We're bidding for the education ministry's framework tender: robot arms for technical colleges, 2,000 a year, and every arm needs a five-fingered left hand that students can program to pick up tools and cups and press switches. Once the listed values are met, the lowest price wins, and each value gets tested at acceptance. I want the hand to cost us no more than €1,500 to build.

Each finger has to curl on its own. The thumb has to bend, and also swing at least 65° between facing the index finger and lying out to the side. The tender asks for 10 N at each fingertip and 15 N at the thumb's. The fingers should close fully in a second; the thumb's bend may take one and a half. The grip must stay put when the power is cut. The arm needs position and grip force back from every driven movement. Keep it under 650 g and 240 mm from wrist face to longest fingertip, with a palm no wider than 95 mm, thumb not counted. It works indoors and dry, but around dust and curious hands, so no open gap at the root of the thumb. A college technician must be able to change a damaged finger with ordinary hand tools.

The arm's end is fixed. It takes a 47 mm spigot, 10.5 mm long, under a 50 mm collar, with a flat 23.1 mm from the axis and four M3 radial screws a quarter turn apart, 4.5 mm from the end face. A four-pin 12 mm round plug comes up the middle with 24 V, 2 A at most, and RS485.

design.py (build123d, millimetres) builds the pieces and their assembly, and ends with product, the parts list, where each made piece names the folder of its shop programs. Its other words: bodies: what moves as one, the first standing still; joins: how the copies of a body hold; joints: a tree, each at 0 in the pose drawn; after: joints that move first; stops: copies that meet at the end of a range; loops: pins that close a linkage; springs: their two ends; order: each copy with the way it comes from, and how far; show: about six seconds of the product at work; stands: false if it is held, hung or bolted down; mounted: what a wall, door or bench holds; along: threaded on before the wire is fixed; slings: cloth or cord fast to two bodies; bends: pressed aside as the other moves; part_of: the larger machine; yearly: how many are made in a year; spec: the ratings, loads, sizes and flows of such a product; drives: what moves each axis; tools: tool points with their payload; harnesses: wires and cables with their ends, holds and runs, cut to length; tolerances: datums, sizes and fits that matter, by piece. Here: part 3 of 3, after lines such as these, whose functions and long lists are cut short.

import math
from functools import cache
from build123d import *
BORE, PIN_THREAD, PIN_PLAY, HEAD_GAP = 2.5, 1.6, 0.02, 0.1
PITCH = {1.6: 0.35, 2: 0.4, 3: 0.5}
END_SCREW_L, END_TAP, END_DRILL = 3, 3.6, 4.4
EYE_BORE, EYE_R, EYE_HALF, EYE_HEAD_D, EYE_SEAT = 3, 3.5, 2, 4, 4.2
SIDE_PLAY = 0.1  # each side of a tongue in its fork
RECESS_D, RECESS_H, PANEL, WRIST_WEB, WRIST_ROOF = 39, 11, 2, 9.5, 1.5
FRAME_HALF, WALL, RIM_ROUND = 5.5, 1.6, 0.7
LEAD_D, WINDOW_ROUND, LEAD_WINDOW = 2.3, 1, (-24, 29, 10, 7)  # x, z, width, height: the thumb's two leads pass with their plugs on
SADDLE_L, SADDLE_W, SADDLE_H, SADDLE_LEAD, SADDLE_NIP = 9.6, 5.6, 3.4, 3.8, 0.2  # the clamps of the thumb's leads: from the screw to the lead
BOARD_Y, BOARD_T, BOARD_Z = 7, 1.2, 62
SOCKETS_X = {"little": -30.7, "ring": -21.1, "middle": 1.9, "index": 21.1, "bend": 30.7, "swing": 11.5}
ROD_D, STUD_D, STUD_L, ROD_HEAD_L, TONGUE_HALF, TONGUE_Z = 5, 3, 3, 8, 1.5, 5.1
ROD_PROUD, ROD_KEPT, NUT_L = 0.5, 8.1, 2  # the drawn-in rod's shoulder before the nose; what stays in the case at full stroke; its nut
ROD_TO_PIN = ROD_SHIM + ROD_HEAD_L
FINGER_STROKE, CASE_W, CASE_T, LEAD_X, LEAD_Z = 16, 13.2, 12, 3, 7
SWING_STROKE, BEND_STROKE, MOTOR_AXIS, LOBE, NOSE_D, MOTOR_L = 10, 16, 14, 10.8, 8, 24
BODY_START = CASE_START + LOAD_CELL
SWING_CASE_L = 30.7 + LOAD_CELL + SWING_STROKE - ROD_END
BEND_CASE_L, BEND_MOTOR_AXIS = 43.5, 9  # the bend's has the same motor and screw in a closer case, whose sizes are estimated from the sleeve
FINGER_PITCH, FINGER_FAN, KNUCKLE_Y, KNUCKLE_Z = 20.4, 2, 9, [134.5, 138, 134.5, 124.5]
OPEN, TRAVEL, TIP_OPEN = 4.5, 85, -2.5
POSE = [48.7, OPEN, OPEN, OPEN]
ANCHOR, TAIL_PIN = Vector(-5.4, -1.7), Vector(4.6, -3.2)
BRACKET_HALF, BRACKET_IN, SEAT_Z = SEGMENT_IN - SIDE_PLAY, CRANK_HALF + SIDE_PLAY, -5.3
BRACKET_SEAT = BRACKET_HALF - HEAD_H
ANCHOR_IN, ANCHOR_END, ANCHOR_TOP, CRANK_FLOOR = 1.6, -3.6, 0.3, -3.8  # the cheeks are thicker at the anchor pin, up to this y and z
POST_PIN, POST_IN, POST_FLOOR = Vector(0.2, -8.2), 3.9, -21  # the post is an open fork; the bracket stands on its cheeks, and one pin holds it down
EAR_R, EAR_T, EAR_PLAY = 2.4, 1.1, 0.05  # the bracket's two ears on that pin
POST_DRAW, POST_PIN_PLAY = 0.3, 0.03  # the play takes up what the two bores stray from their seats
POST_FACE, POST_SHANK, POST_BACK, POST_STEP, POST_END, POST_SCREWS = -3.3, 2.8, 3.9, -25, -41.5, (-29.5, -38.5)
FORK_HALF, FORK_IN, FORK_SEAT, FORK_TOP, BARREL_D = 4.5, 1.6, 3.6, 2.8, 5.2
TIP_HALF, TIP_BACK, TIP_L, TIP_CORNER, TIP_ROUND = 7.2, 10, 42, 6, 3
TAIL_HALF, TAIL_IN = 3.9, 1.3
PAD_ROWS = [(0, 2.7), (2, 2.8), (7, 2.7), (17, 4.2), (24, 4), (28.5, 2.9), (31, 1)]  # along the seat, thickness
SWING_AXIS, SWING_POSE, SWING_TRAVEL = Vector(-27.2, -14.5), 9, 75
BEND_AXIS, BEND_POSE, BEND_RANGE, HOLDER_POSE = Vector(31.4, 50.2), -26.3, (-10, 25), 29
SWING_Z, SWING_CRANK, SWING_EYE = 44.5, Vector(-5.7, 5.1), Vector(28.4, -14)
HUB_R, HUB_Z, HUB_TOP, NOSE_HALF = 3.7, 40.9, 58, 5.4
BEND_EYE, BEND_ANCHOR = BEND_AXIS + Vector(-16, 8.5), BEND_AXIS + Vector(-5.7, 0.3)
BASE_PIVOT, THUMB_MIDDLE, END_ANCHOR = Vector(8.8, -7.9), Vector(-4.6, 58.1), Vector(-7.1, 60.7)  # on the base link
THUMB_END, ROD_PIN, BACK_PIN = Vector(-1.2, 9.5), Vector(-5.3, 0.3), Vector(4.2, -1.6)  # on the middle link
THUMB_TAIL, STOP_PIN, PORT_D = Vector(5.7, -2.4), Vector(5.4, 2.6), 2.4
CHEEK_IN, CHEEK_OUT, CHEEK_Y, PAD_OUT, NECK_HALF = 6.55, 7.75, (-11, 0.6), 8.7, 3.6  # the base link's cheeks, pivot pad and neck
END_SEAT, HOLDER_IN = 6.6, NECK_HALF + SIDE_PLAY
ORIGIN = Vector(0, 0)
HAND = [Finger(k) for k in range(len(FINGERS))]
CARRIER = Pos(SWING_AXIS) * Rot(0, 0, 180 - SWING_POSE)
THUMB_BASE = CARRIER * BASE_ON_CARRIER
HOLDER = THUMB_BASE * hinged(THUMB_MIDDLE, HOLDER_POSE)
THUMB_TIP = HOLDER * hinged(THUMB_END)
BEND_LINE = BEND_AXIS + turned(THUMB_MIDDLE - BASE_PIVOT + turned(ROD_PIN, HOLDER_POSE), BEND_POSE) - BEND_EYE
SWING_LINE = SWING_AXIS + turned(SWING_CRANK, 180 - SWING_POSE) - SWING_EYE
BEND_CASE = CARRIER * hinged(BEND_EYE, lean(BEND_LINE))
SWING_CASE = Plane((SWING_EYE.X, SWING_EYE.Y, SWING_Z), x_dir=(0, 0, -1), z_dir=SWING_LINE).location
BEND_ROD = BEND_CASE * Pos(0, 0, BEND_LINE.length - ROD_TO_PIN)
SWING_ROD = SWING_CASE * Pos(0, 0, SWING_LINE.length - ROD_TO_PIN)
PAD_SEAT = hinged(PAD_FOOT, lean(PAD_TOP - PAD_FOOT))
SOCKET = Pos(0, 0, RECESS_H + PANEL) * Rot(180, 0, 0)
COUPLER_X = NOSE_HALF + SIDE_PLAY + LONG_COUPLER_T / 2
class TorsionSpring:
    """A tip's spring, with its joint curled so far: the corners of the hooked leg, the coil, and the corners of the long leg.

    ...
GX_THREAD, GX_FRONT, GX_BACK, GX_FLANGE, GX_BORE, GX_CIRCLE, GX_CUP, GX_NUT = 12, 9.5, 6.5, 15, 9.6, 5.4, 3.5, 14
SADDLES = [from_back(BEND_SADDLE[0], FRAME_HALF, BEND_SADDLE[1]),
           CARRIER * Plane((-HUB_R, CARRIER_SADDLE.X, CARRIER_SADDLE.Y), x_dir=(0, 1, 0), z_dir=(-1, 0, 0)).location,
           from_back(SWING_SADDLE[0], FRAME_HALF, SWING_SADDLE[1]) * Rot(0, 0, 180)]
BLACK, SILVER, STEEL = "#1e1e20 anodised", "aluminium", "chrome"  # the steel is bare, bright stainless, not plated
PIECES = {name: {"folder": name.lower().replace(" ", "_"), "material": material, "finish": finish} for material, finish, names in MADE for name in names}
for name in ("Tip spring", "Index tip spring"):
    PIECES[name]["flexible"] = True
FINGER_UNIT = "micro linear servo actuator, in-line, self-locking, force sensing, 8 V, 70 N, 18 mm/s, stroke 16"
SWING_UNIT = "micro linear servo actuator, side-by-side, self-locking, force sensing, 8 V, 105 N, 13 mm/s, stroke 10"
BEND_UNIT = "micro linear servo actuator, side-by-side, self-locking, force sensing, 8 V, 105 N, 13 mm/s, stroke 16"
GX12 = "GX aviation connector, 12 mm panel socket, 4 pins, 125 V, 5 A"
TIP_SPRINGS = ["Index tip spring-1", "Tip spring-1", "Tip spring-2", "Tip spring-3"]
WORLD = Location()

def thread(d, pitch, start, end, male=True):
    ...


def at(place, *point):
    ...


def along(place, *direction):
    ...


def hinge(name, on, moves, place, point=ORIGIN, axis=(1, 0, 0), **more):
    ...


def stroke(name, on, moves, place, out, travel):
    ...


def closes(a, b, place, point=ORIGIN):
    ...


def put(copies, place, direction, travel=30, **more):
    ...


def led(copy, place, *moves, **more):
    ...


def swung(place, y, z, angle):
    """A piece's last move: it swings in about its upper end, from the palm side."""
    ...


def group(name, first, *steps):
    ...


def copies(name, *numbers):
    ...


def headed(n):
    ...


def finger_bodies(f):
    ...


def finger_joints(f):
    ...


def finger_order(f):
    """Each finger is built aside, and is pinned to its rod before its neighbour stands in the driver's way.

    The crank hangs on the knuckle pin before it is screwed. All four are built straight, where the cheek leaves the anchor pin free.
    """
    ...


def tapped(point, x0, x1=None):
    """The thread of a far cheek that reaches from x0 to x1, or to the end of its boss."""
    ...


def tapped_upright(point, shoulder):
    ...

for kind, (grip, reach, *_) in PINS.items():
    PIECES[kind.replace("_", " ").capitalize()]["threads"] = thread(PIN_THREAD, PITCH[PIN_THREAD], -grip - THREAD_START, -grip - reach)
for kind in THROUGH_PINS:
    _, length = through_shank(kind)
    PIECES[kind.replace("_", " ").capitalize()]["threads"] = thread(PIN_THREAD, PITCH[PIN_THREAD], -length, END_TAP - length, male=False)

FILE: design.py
for name, threads in {
    "Knuckle bracket": [tapped(ANCHOR, -ANCHOR_IN, -BRACKET_HALF)],
    "Drive link": [tapped(ORIGIN, -FORK_IN, -FORK_HALF)],
    "Fingertip": [tapped(TAIL_PIN, -TAIL_IN)],
    "Swing clevis": [tapped_upright(SWING_EYE, -EYE_HALF - SIDE_PLAY)],
    "Thumb carrier": [tapped(BEND_EYE, -EYE_HALF - SIDE_PLAY, -NOSE_HALF), tapped_upright(SWING_CRANK, FORK_IN)],
    "Thumb base link": [tapped(BASE_PIVOT, CHEEK_IN)],
    "Thumb middle link": [tapped(p, HOLDER_IN, TIP_HALF) for p in (ORIGIN, ROD_PIN, THUMB_END, THUMB_END + STOP_PIN)],
}.items():
    PIECES[name]["threads"] = threads


def lead(name, unit, place, point, out, *via, **more):
    """An actuator's own lead, cut to length and plugged on the bench: the plug passes the frame's window."""
    n = list(SOCKETS_X).index(name) + 2
    return {"name": f"{name.capitalize()} lead", "after": "Board screw-1",
            "ends": {"unit": {"on": unit, "by": "lead", "at": at(place, *point), "out": along(place, *out).normalized()},
                     "plug": {"board": "Main board-1", "ref": f"J{n}",
                              "keyed": "by the lead's length; all six sockets are one bus, and each unit has its address"}},
            "runs": [{"via": ["unit", *via, "plug"], "cover": "twisted"}],
            "wires": [[net.format(n), f"unit.{k}", f"plug.{k}", f"AWG28 silicone {colour}", amps] for k, (net, colour, amps) in enumerate(SERVO_WIRES, 1)], **more}


def clamped(n):
    return {"by": f"Lead clamp-{n}", "at": at(SADDLES[n - 1], SADDLE_LEAD, 0, (LEAD_D - SADDLE_NIP) / 2), "along": [0, 0, 1], "after": f"Lead clamp-{n}"}


def seat_to_bore(wall, second_datum):
    """Holds the seat between post and bracket to the post pin's bore, which is gauged in the wall at this x."""
    bore, seat = [wall, POST_PIN.X + BORE / 2, POST_PIN.Y], [(POST_IN + BRACKET_HALF) / 2, POST_PIN.X, SEAT_Z]
    return {"datums": [bore, second_datum], "features": [{"at": seat, "place": POST_PIN_PLAY / 2}]}


def sprung(copy, form, place, tip, link):
    return {"copy": copy, "from": [tip, at(place, *form.hooked[0])], "to": [link, at(place, *form.leg[-1])]}


LEAD_LENGTHS = [19, 17, 23, 29]  # of the finger actuators, behind their plugs
SERVO_WIRES = [("+8V_{}", "red", 0.5), ("GND", "black", 0.5), ("TX", "yellow", 0.01), ("RX", "blue", 0.01)]
INLET_WIRES = [("+24V", "red", 1.2), ("GND", "black", 1.2), ("A", "yellow", 0.05), ("B", "green", 0.05)]
CUPS = {str(k + 1): at(SOCKET * Rot(0, 0, 135 + 90 * k), GX_CIRCLE / 2, 0, -GX_BACK - GX_CUP) for k in range(4)}
LOCKED = {"Frame-1": [*copies("Wrist screw", 1, 2), *copies("Clamp screw", 1, 2, 3, 5), *copies("Eye screw", 1, 2, 3, 4), *copies("Post screw", *range(1, 9))],
          "Thumb yoke-1": copies("Foot screw", 1, 2), "Swing clevis-1": ["Eye pin-1", *copies("Foot screw", 3, 4)],
          "Rod head-5": ["Swing rod-1"], "Rod head-6": ["Bend rod-1"],
          "Thumb carrier-1": ["Link pin-9", "Eye pin-2", "Clamp screw-4"], "Thumb base link-1": ["Thumb base pin-1"],
          "Thumb middle link-1": [*copies("Thumb link pin", 1, 2), *copies("Thumb end pin", 1, 2)]}
for n in (f.n for f in HAND):
    LOCKED |= {f"Pivot pin-{n}": [f"End screw-{n}"], f"Pivot pin-{n + 4}": [f"End screw-{n + 4}"], f"Post pin-{n}": [f"End screw-{n + 8}"], f"Crank pin-{n}": [f"End screw-{n + 12}"],
               f"Knuckle bracket-{n}": [f"Bracket pin-{n}"], f"Finger crank-{n}": [f"Crank screw-{n}"],
               f"Drive link-{n}": [f"Link pin-{n}"], f"Fingertip-{n}": [f"Link pin-{n + 4}"], f"Rod head-{n}": [f"Finger rod-{n}"]}
LONG_COUPLERS = {"long coupler": COUPLER_X, "twin coupler": -COUPLER_X}
PAD_POINT = (0, -PAD_ROWS[3][1], PAD_ROWS[3][0])  # the crown of a pad
SWING_OUT, BEND_OUT = (line.length - ROD_TO_PIN - ROD_PROUD - case for line, case in ((SWING_LINE, SWING_CASE_L), (BEND_LINE, BEND_CASE_L)))

product = {
    "name": "Six-drive dexterous hand, left",
    "yearly": 2000,
    "pieces": {
        **PIECES,
        "Finger actuator": {"bought": FINGER_UNIT, "material": "aluminium", "finish": BLACK, "grams": 22},
        "Finger rod": {"bought": FINGER_UNIT, "material": "stainless steel", "finish": STEEL, "grams": 3, "threads": thread(STUD_D, 0.5, 0, STUD_L)},
        "Swing actuator": {"bought": SWING_UNIT, "material": "aluminium", "finish": BLACK, "grams": 30},
        "Swing rod": {"bought": SWING_UNIT, "material": "stainless steel", "finish": STEEL, "grams": 2, "threads": thread(STUD_D, 0.5, 0, STUD_L)},
        "Bend actuator": {"bought": BEND_UNIT, "material": "aluminium", "finish": BLACK, "grams": 33},
        "Bend rod": {"bought": BEND_UNIT, "material": "stainless steel", "finish": STEEL, "grams": 3, "threads": thread(STUD_D, 0.5, 0, STUD_L)},
        "Socket shell": {"bought": GX12, "material": "zinc alloy, nickel plated", "finish": "nickel", "grams": 5.2, "threads": thread(GX_THREAD, 1, 0, GX_FRONT)},
        "Socket insert": {"bought": GX12, "material": "phenolic", "finish": "black plastic", "grams": 0.6},
        "Socket pins": {"bought": GX12, "material": "brass, silver plated", "finish": "brass", "grams": 0.4},
        "Socket nut": {"bought": GX12, "material": "brass, nickel plated", "finish": "nickel", "grams": 1, "threads": thread(GX_THREAD, 1, PANEL, PANEL + 2, male=False)},
        "Swing bush": {"bought": "flanged plain bush 4 x 5.5 x 4, flange 9.5, plastic", "material": "filled pa6 with solid lubricant", "finish": "dark grey plastic", "grams": 0.12},
        "Spring arbor": {"bought": "stainless tube 2.6 x 3, cut to 7.6", "material": "stainless steel 304", "finish": STEEL, "grams": 0.11},
        "Rod shim": {"bought": "shim washer 3 x 5 x 0.2, from a set of 0.1 to 0.3", "material": "stainless steel 304", "finish": STEEL, "grams": 0.02},
        "Pin clip": {"bought": "DIN6799 1.9"},
        "Sleeve screw": {"bought": "precision pan head screw JCIS 10-70 M2 x 4, head 3 x 0.6", "material": "stainless steel 304", "finish": STEEL, "grams": 0.1, "threads": thread(2, 0.4, 0, -4)},
        "End screw": {"bought": "wafer head screw M1.6 x 3, head 3.5 x 0.6", "material": "stainless steel 304", "finish": STEEL, "grams": 0.08,
                      "threads": thread(PIN_THREAD, PITCH[PIN_THREAD], 0, -END_SCREW_L)},
        "Wrist screw": {"bought": "ISO4762 M4x12"},
        "Foot screw": {"bought": "ISO4762 M2.5x12"},
        "Eye screw": {"bought": "ISO7380 M3x8"},
        "Shell screw": {"bought": "ISO7045 M2x16"},
        "Board screw": {"bought": "ISO7045 M2x4"},
        "Crank screw": {"bought": "extra low head socket screw M2 x 4, head 4 x 1.1", "material": "steel", "finish": "blackened steel", "grams": 0.18, "threads": thread(2, 0.4, 0, -4)},
        "Post screw": {"bought": "ISO4762 M2x8"},
        "Clamp screw": {"bought": "ISO10642 M2x8"},
        "Shell insert": {"bought": "INSERT M2x3"},
        "Coupler dowel": {"bought": "hardened dowel pin 3 m6 x 14, steel, ISO 8734", "material": "hardened steel, 60 HRC", "finish": "ground steel", "grams": 0.77},  # greased where the couplers turn
        "Thumb dowel": {"bought": "ISO2338 2x6"},
    },
    "bodies": {
        "palm": ["Wrist-1", "Frame-1"],
        **{name: members for f in HAND for name, members in finger_bodies(f).items()},
        "thumb carrier": ["Thumb carrier-1", "Swing bush-1", "Swing bush-2", "Link pin-9", "Eye pin-2", "Coupler pin-1", "Pin clip-1", "Lead clamp-2", "Clamp screw-4"],
        "swing case": ["Swing actuator-1"],
        "swing rod": ["Swing rod-1", "Rod shim-5", "Rod head-5"],
        "thumb base": ["Thumb base link-1", "Thumb base pin-1", "Thumb dowel-1", "Lug bush-1", "Lug bush-2", "Thumb sleeve-1", "Sleeve screw-1", "Sleeve screw-2"],
        "thumb middle": ["Thumb middle link-1", "Thumb link pin-1", "Thumb link pin-2", "Coupler dowel-1", "Thumb end pin-1", "Thumb end pin-2"],
        "thumb tip": ["Thumb tip-1", "Pad-5", "Thumb dowel-2"],
        "long coupler": ["Thumb long coupler-1"],
        "twin coupler": ["Thumb long coupler-2"],
        "short coupler": ["Thumb short coupler-1"],
        "bend case": ["Bend actuator-1"],
        "bend rod": ["Bend rod-1", "Rod shim-6", "Rod head-6"],
    },
    "joins": [
        *[[f"Pad-{f.n}", f"Fingertip-{f.n}", "glue"] for f in HAND], ["Pad-5", "Thumb tip-1", "glue"],
        ["Thumb dowel-1", "Thumb base link-1", "glue"], ["Thumb dowel-2", "Thumb tip-1", "glue"], ["Coupler dowel-1", "Thumb middle link-1", "glue"],
        ["Swing shaft-1", "Thumb yoke-1", "glue"],
        *[[f"Knuckle bracket-{f.n}", f"Knuckle post-{f.n}", "clamp"] for f in HAND],
        *[[insert, "Palm shell-1", "press"] for insert in copies("Shell insert", 1, 2, 3)],  # knurled, and melted in hot
        *[[bush, "Thumb carrier-1", "press"] for bush in copies("Swing bush", 1, 2)],
        *[[bush, "Thumb base link-1", "press"] for bush in copies("Lug bush", 1, 2)],
        *[[pin, seat, "glue"] for seat, pins in LOCKED.items() for pin in pins],  # medium thread locker, which a driver undoes
        ["Socket insert-1", "Socket shell-1", "glue"], ["Socket pins-1", "Socket insert-1", "glue"],  # bought as one, latched and moulded together
        ["Thumb boot-1", "Palm shell-1", "glue"], ["Thumb boot-1", "Thumb sleeve-1", "press"],
    ],
    "joints": [
        *[joint for f in HAND for joint in finger_joints(f)],
        hinge("thumb swing", "palm", "thumb carrier", CARRIER, Vector(0, (HUB_Z + HUB_TOP) / 2), (0, 0, -1), range=[-SWING_POSE, SWING_TRAVEL - SWING_POSE]),
        hinge("swing eye", "palm", "swing case", SWING_CASE),
        stroke("swing stroke", "swing case", "swing rod", SWING_ROD, SWING_OUT, SWING_STROKE),
        hinge("thumb bend", "thumb carrier", "thumb base", THUMB_BASE, BASE_PIVOT, range=BEND_RANGE),
        hinge("thumb middle joint", "thumb base", "thumb middle", HOLDER),
        hinge("thumb end joint", "thumb middle", "thumb tip", THUMB_TIP),
        *[hinge(f"{name} pivot", "thumb carrier", name, CARRIER * Pos(x, 0, 0), BEND_ANCHOR) for name, x in LONG_COUPLERS.items()],
        hinge("short coupler pivot", "thumb base", "short coupler", THUMB_BASE, END_ANCHOR),
        hinge("bend eye", "thumb carrier", "bend case", BEND_CASE),
        stroke("bend stroke", "bend case", "bend rod", BEND_ROD, BEND_OUT, BEND_STROKE),
    ],
    "stops": [{"joint": "thumb swing", "at": SWING_TRAVEL - SWING_POSE, "between": ["Thumb carrier-1", "Thumb yoke-1"]}],
    "loops": [
        *[closes(f"{f.name} coupler", f"{f.name} tip", f.tip, TAIL_PIN) for f in HAND],
        *[closes(f"{f.name} link", f"{f.name} rod", f.link) for f in HAND],
        closes("swing rod", "thumb carrier", SWING_ROD, Vector(0, ROD_TO_PIN)),
        *[closes(name, "thumb middle", HOLDER * Pos(x, 0, 0), BACK_PIN) for name, x in LONG_COUPLERS.items()],
        closes("short coupler", "thumb tip", THUMB_TIP, THUMB_TAIL),
        closes("bend rod", "thumb middle", HOLDER, ROD_PIN),
    ],
    # The actuators both close and open. The springs only keep each tip's pins on the side on which a grip loads them:
    # curling winds them tighter, from 2.2 to 6.6 N mm on a finger's middle joint against 2 of weight.
    "springs": [sprung(copy, TorsionSpring(f.curl), f.tip, f"{f.name} tip", f"{f.name} segment") for f, copy in zip(HAND, TIP_SPRINGS)],
    # The boot's bead is stretched onto the sleeve behind the collar's square step, and is rolled off by hand for service.
    # With its folds pulled flat, the boot is at least 10% longer than its widest span, all round.
    "bends": [["Thumb boot-1", copy] for copy in ("Thumb carrier-1", "Bend actuator-1", "Eye pin-2", "Coupler pin-1", "Pin clip-1", *copies("Thumb long coupler", 1, 2))],
    "slings": [["Thumb boot-1", "palm", "thumb base"]],
    # Fingers: 70 N running and 100 N at stall; 10 N on the pad takes 80 to 100 N with the guide's friction, a short squeeze that the screw then holds.
    # In the last 5 degrees at either end the pad gets 9.5 N. The link leans 12 degrees from the rod with the finger open. The 15.4 mm take 0.86 s.
    # Thumb: 105 N running and an estimated 150 N at stall; 15 N on the pad takes 101 to 108 N, and about 5 N more for friction.
    # A load on the pad pushes on the long couplers; a grasp on the sleeve pulls on them.
    # The arms change along the stroke: a finger's from 10.4 over 11.4 to 6 mm, the bend's from 24 to 21, the swing's from 5.8 over 7.6 to 6.4.
    # The screws lock themselves
    "drives": [
        *[{"joint": f"{f.name} knuckle", "by": [f"Finger actuator-{f.n}", f"Finger rod-{f.n}"], "rated": 0.72, "peak": 1.03, "speed": 99, "brake": True} for f in HAND],
        {"joint": "thumb bend", "by": ["Bend actuator-1", "Bend rod-1"], "rated": 2.41, "peak": 3.45, "speed": 32, "brake": True},
        {"joint": "thumb swing", "by": ["Swing actuator-1", "Swing rod-1"], "rated": 0.74, "peak": 1.06, "speed": 105, "brake": True},
    ],

    # Rails: 24 V, 2 A peak, from the wrist socket by the inlet harness to J1 and a slow 2 A fuse;
    #   8 V, 5 A, from the converter U1 to J2..J7, each behind a 1.5 A fuse; 3.3 V, 0.1 A, from U2 to the controller U3 and the RS485 driver U4.
    # Each actuator holds its own driver, position sensor and force sensor. One lead brings it 8 V and the serial bus:
    #   J2 little, J3 ring, J4 middle, J5 index, J6 thumb bend (by a slack loop between two clamps), J7 thumb swing.
    # There are no brakes, fan or stop button: the host's stop cuts the 24 V, and the screws lock themselves.
    "harnesses": [
        {"name": "Inlet", "after": "Board screw-1",
         "ends": {"socket": {"on": "Socket pins-1", "by": "solder", "at": at(SOCKET, 0, 0, -GX_BACK - GX_CUP), "out": [0, 0, 1], "pins": CUPS, "after": "Socket nut-1"},
                  "plug": {"board": "Main board-1", "ref": "J1"}},
         "holds": {"tape": {"by": "tape", "on": "Frame-1", "at": at(WORLD, 0, FRAME_HALF + 1.8, 39), "along": [0, 0, 1]}},
         "runs": [{"via": ["socket", 18, at(WORLD, 0, 3.6, 30), "tape", 26, at(WORLD, 3, 10, 50), "plug"], "cover": "twisted"}],
         "wires": [[net, f"socket.{k}", f"plug.{k}", f"AWG24 silicone {colour}", amps] for k, (net, colour, amps) in enumerate(INLET_WIRES, 1)]},
        *[lead(f.name, f"Finger actuator-{f.n}", f.case, (LEAD_X, CASE_T / 2, LEAD_Z), (0, 1, 0), length) for f, length in zip(HAND, LEAD_LENGTHS)],
        lead("swing", "Swing actuator-1", SWING_CASE, (MOTOR_AXIS + 2, 0, BODY_START + MOTOR_L), (0, 0, 1),
             50, at(WORLD, -17, -16, 28), at(WORLD, -21.5, 0, 29), "frame", 20, holds={"frame": clamped(3)}),
        lead("bend", "Bend actuator-1", BEND_CASE, (0, -NOSE_D / 2, BODY_START - 1), (0, -1, 0),
             22, at(CARRIER, -3.5, 8, 65.5), "carrier", 65, at(CARRIER, -3, 10.2, 42), at(CARRIER, 0, 3, 32), at(WORLD, -26.5, 0, 28.5), "frame", 22,
             holds={"carrier": clamped(2), "frame": clamped(1)}),
    ],
    "tools": [*[{"on": f"Pad-{f.n}", "at": at(f.tip * PAD_SEAT, *PAD_POINT), "payload_kg": 1} for f in HAND],
              {"on": "Pad-5", "at": at(THUMB_TIP * PAD_SEAT, *PAD_POINT), "payload_kg": 1.5}],
    # Service: the back shell bares the board, the plugs and the posts' screws; a finger comes off by those two and its rod pin.
    # For the actuators, the boot is rolled back, the thumb's sleeve and links come off, and the palm shell is tilted and lifted away.
    "order": [
        {"put": ["Wrist-1"]},
        put(["Socket shell-1", "Socket insert-1", "Socket pins-1"], WORLD, (0, 0, 1)),
        put("Socket nut-1", WORLD, (0, 0, -1)),
        put("Frame-1", WORLD, (0, 0, 1)),
        put(copies("Wrist screw", 1, 2), WORLD, (0, 0, -1)),
        *[step for f in HAND for step in finger_order(f)],
        put(copies("Actuator clamp", 1, 2), WORLD, (0, -1, 0)),
        put(copies("Clamp screw", 1, 2), WORLD, (0, -1, 0)),
        group("bend drive", ["Bend actuator-1", "Bend rod-1"], *headed(6)),
        group("swing drive", ["Swing actuator-1", "Swing rod-1"], *headed(5),
              put("Swing clevis-1", WORLD, (1, 0, 0)), put("Eye pin-1", WORLD, (0, 0, 1))),
        group("thumb", "Thumb carrier-1",
              put("Swing bush-1", WORLD, (0, 0, 1)), put("Swing bush-2", WORLD, (0, 0, -1)),
              put("Thumb yoke-1", WORLD, (-1, 1, 0)), put("Swing shaft-1", WORLD, (0, 0, 1), 45),
              put("@bend drive", BEND_CASE, (0, 0, 1)), put("Eye pin-2", CARRIER, (1, 0, 0)),
              put("@swing drive", SWING_CASE, (0, 0, -1)), put("Link pin-9", WORLD, (0, 0, -1))),
        put("@thumb", WORLD, (0, -1, 0), 70),
        put(copies("Foot screw", 1, 2, 3, 4), WORLD, (0, 1, 0)),
        put("Main board-1", WORLD, (0, 1, 0)),
        put(copies("Board screw", 1, 2, 3), WORLD, (0, 1, 0)),
        *[put(f"{name}-{n}", place, (0, 0, 1)) for k, place in enumerate(SADDLES, 1) for name, n in (("Lead clamp", k), ("Clamp screw", k + 2))],
        group("palm cover", "Palm shell-1", put(copies("Shell insert", 1, 2, 3), WORLD, (0, 1, 0))),
        led("@palm cover", WORLD, (0, -3, 0), (-2.5, -1, 0), (-2.5, -11, 11.5), (0, -4, 3), (1.5, -18, 26.5), (0, -60, 0),
            turn=swung(WORLD, -FRAME_HALF, 113, 17)),  # threaded over the bend actuator
        put("Back shell-1", WORLD, (0, 1, 0)),
        put(copies("Shell screw", 1, 2, 3), WORLD, (0, 1, 0)),
        group("base link", "Thumb base link-1", put("Lug bush-1", CARRIER, (1, 0, 0)), put("Lug bush-2", CARRIER, (-1, 0, 0)),
              put("Thumb short coupler-1", THUMB_BASE, (0, 0, 1)), put("Thumb dowel-1", CARRIER, (1, 0, 0))),
        put("@base link", THUMB_BASE, (0, 1, 0)), put("Thumb base pin-1", CARRIER, (-1, 0, 0)),
        *[led(copy, THUMB_BASE, (0, 0, 12), (0, 30, 0)) for copy in copies("Thumb long coupler", 1, 2)],
        put("Coupler pin-1", CARRIER, (-1, 0, 0)), put("Pin clip-1", CARRIER, (0, -1, 0), 6),
        put("Thumb middle link-1", HOLDER, (0, 0, 1)), put([*copies("Thumb link pin", 1, 2), "Coupler dowel-1"], CARRIER, (-1, 0, 0)),
        put("Thumb sleeve-1", THUMB_BASE, (0, 0, 1), 75), put("Sleeve screw-1", CARRIER, (1, 0, 0)), put("Sleeve screw-2", CARRIER, (-1, 0, 0)),
        put("Thumb boot-1", THUMB_BASE, (0, 0, 1), 120),
        put("Thumb tip-1", THUMB_TIP, (0, 0, 1), 14), put(["Thumb end pin-1", "Thumb end pin-2", "Thumb dowel-2"], CARRIER, (-1, 0, 0)),
        put("Pad-5", THUMB_TIP, (0, -1, 0.2)),
    ],
    "show": [
        {"move": {"index knuckle": OPEN - POSE[0], "thumb bend": BEND_RANGE[0]}, "seconds": 0.8},
        {"move": {"thumb swing": SWING_TRAVEL - SWING_POSE}, "seconds": 0.8},
        {"move": {f"{f.name} knuckle": OPEN + TRAVEL - f.angle for f in HAND}, "seconds": 1},
        {"move": {f"{f.name} knuckle": OPEN - f.angle for f in HAND[:2]}, "seconds": 0.8},
        {"move": {f"{f.name} knuckle": OPEN - f.angle for f in HAND[2:]}, "seconds": 0.8},
        {"move": {"thumb swing": -3}, "seconds": 0.8},
        {"move": {"index knuckle": 0, "thumb bend": 0.25}, "seconds": 1},
    ],
    "tolerances": {"Knuckle post": seat_to_bore((POST_IN + BRACKET_SEAT) / 2, [0, BOARD_Y - KNUCKLE_Y, sum(POST_SCREWS) / 2]),
                   "Knuckle bracket": seat_to_bore(POST_IN - EAR_PLAY - EAR_T / 2, [BRACKET_SEAT, BORE / 2, 0])},
    "stands": False,
    "mounted": ["Wrist-1"],
    "part_of": "robot arm",
    "spec": {"grams": 590, "size": [None, None, 217], "volts": 24, "watts": 48,
             "loads": [{"on": copy, "newtons": newtons, "way": along(place, 0, 1, 0), "at": at(place * PAD_SEAT, 0, 0, PAD_POINT[2])}
                       for copy, newtons, place in (("Fingertip-1", 10, HAND[0].tip), ("Fingertip-2", 10, HAND[1].tip), ("Thumb tip-1", 15, THUMB_TIP))]},
}
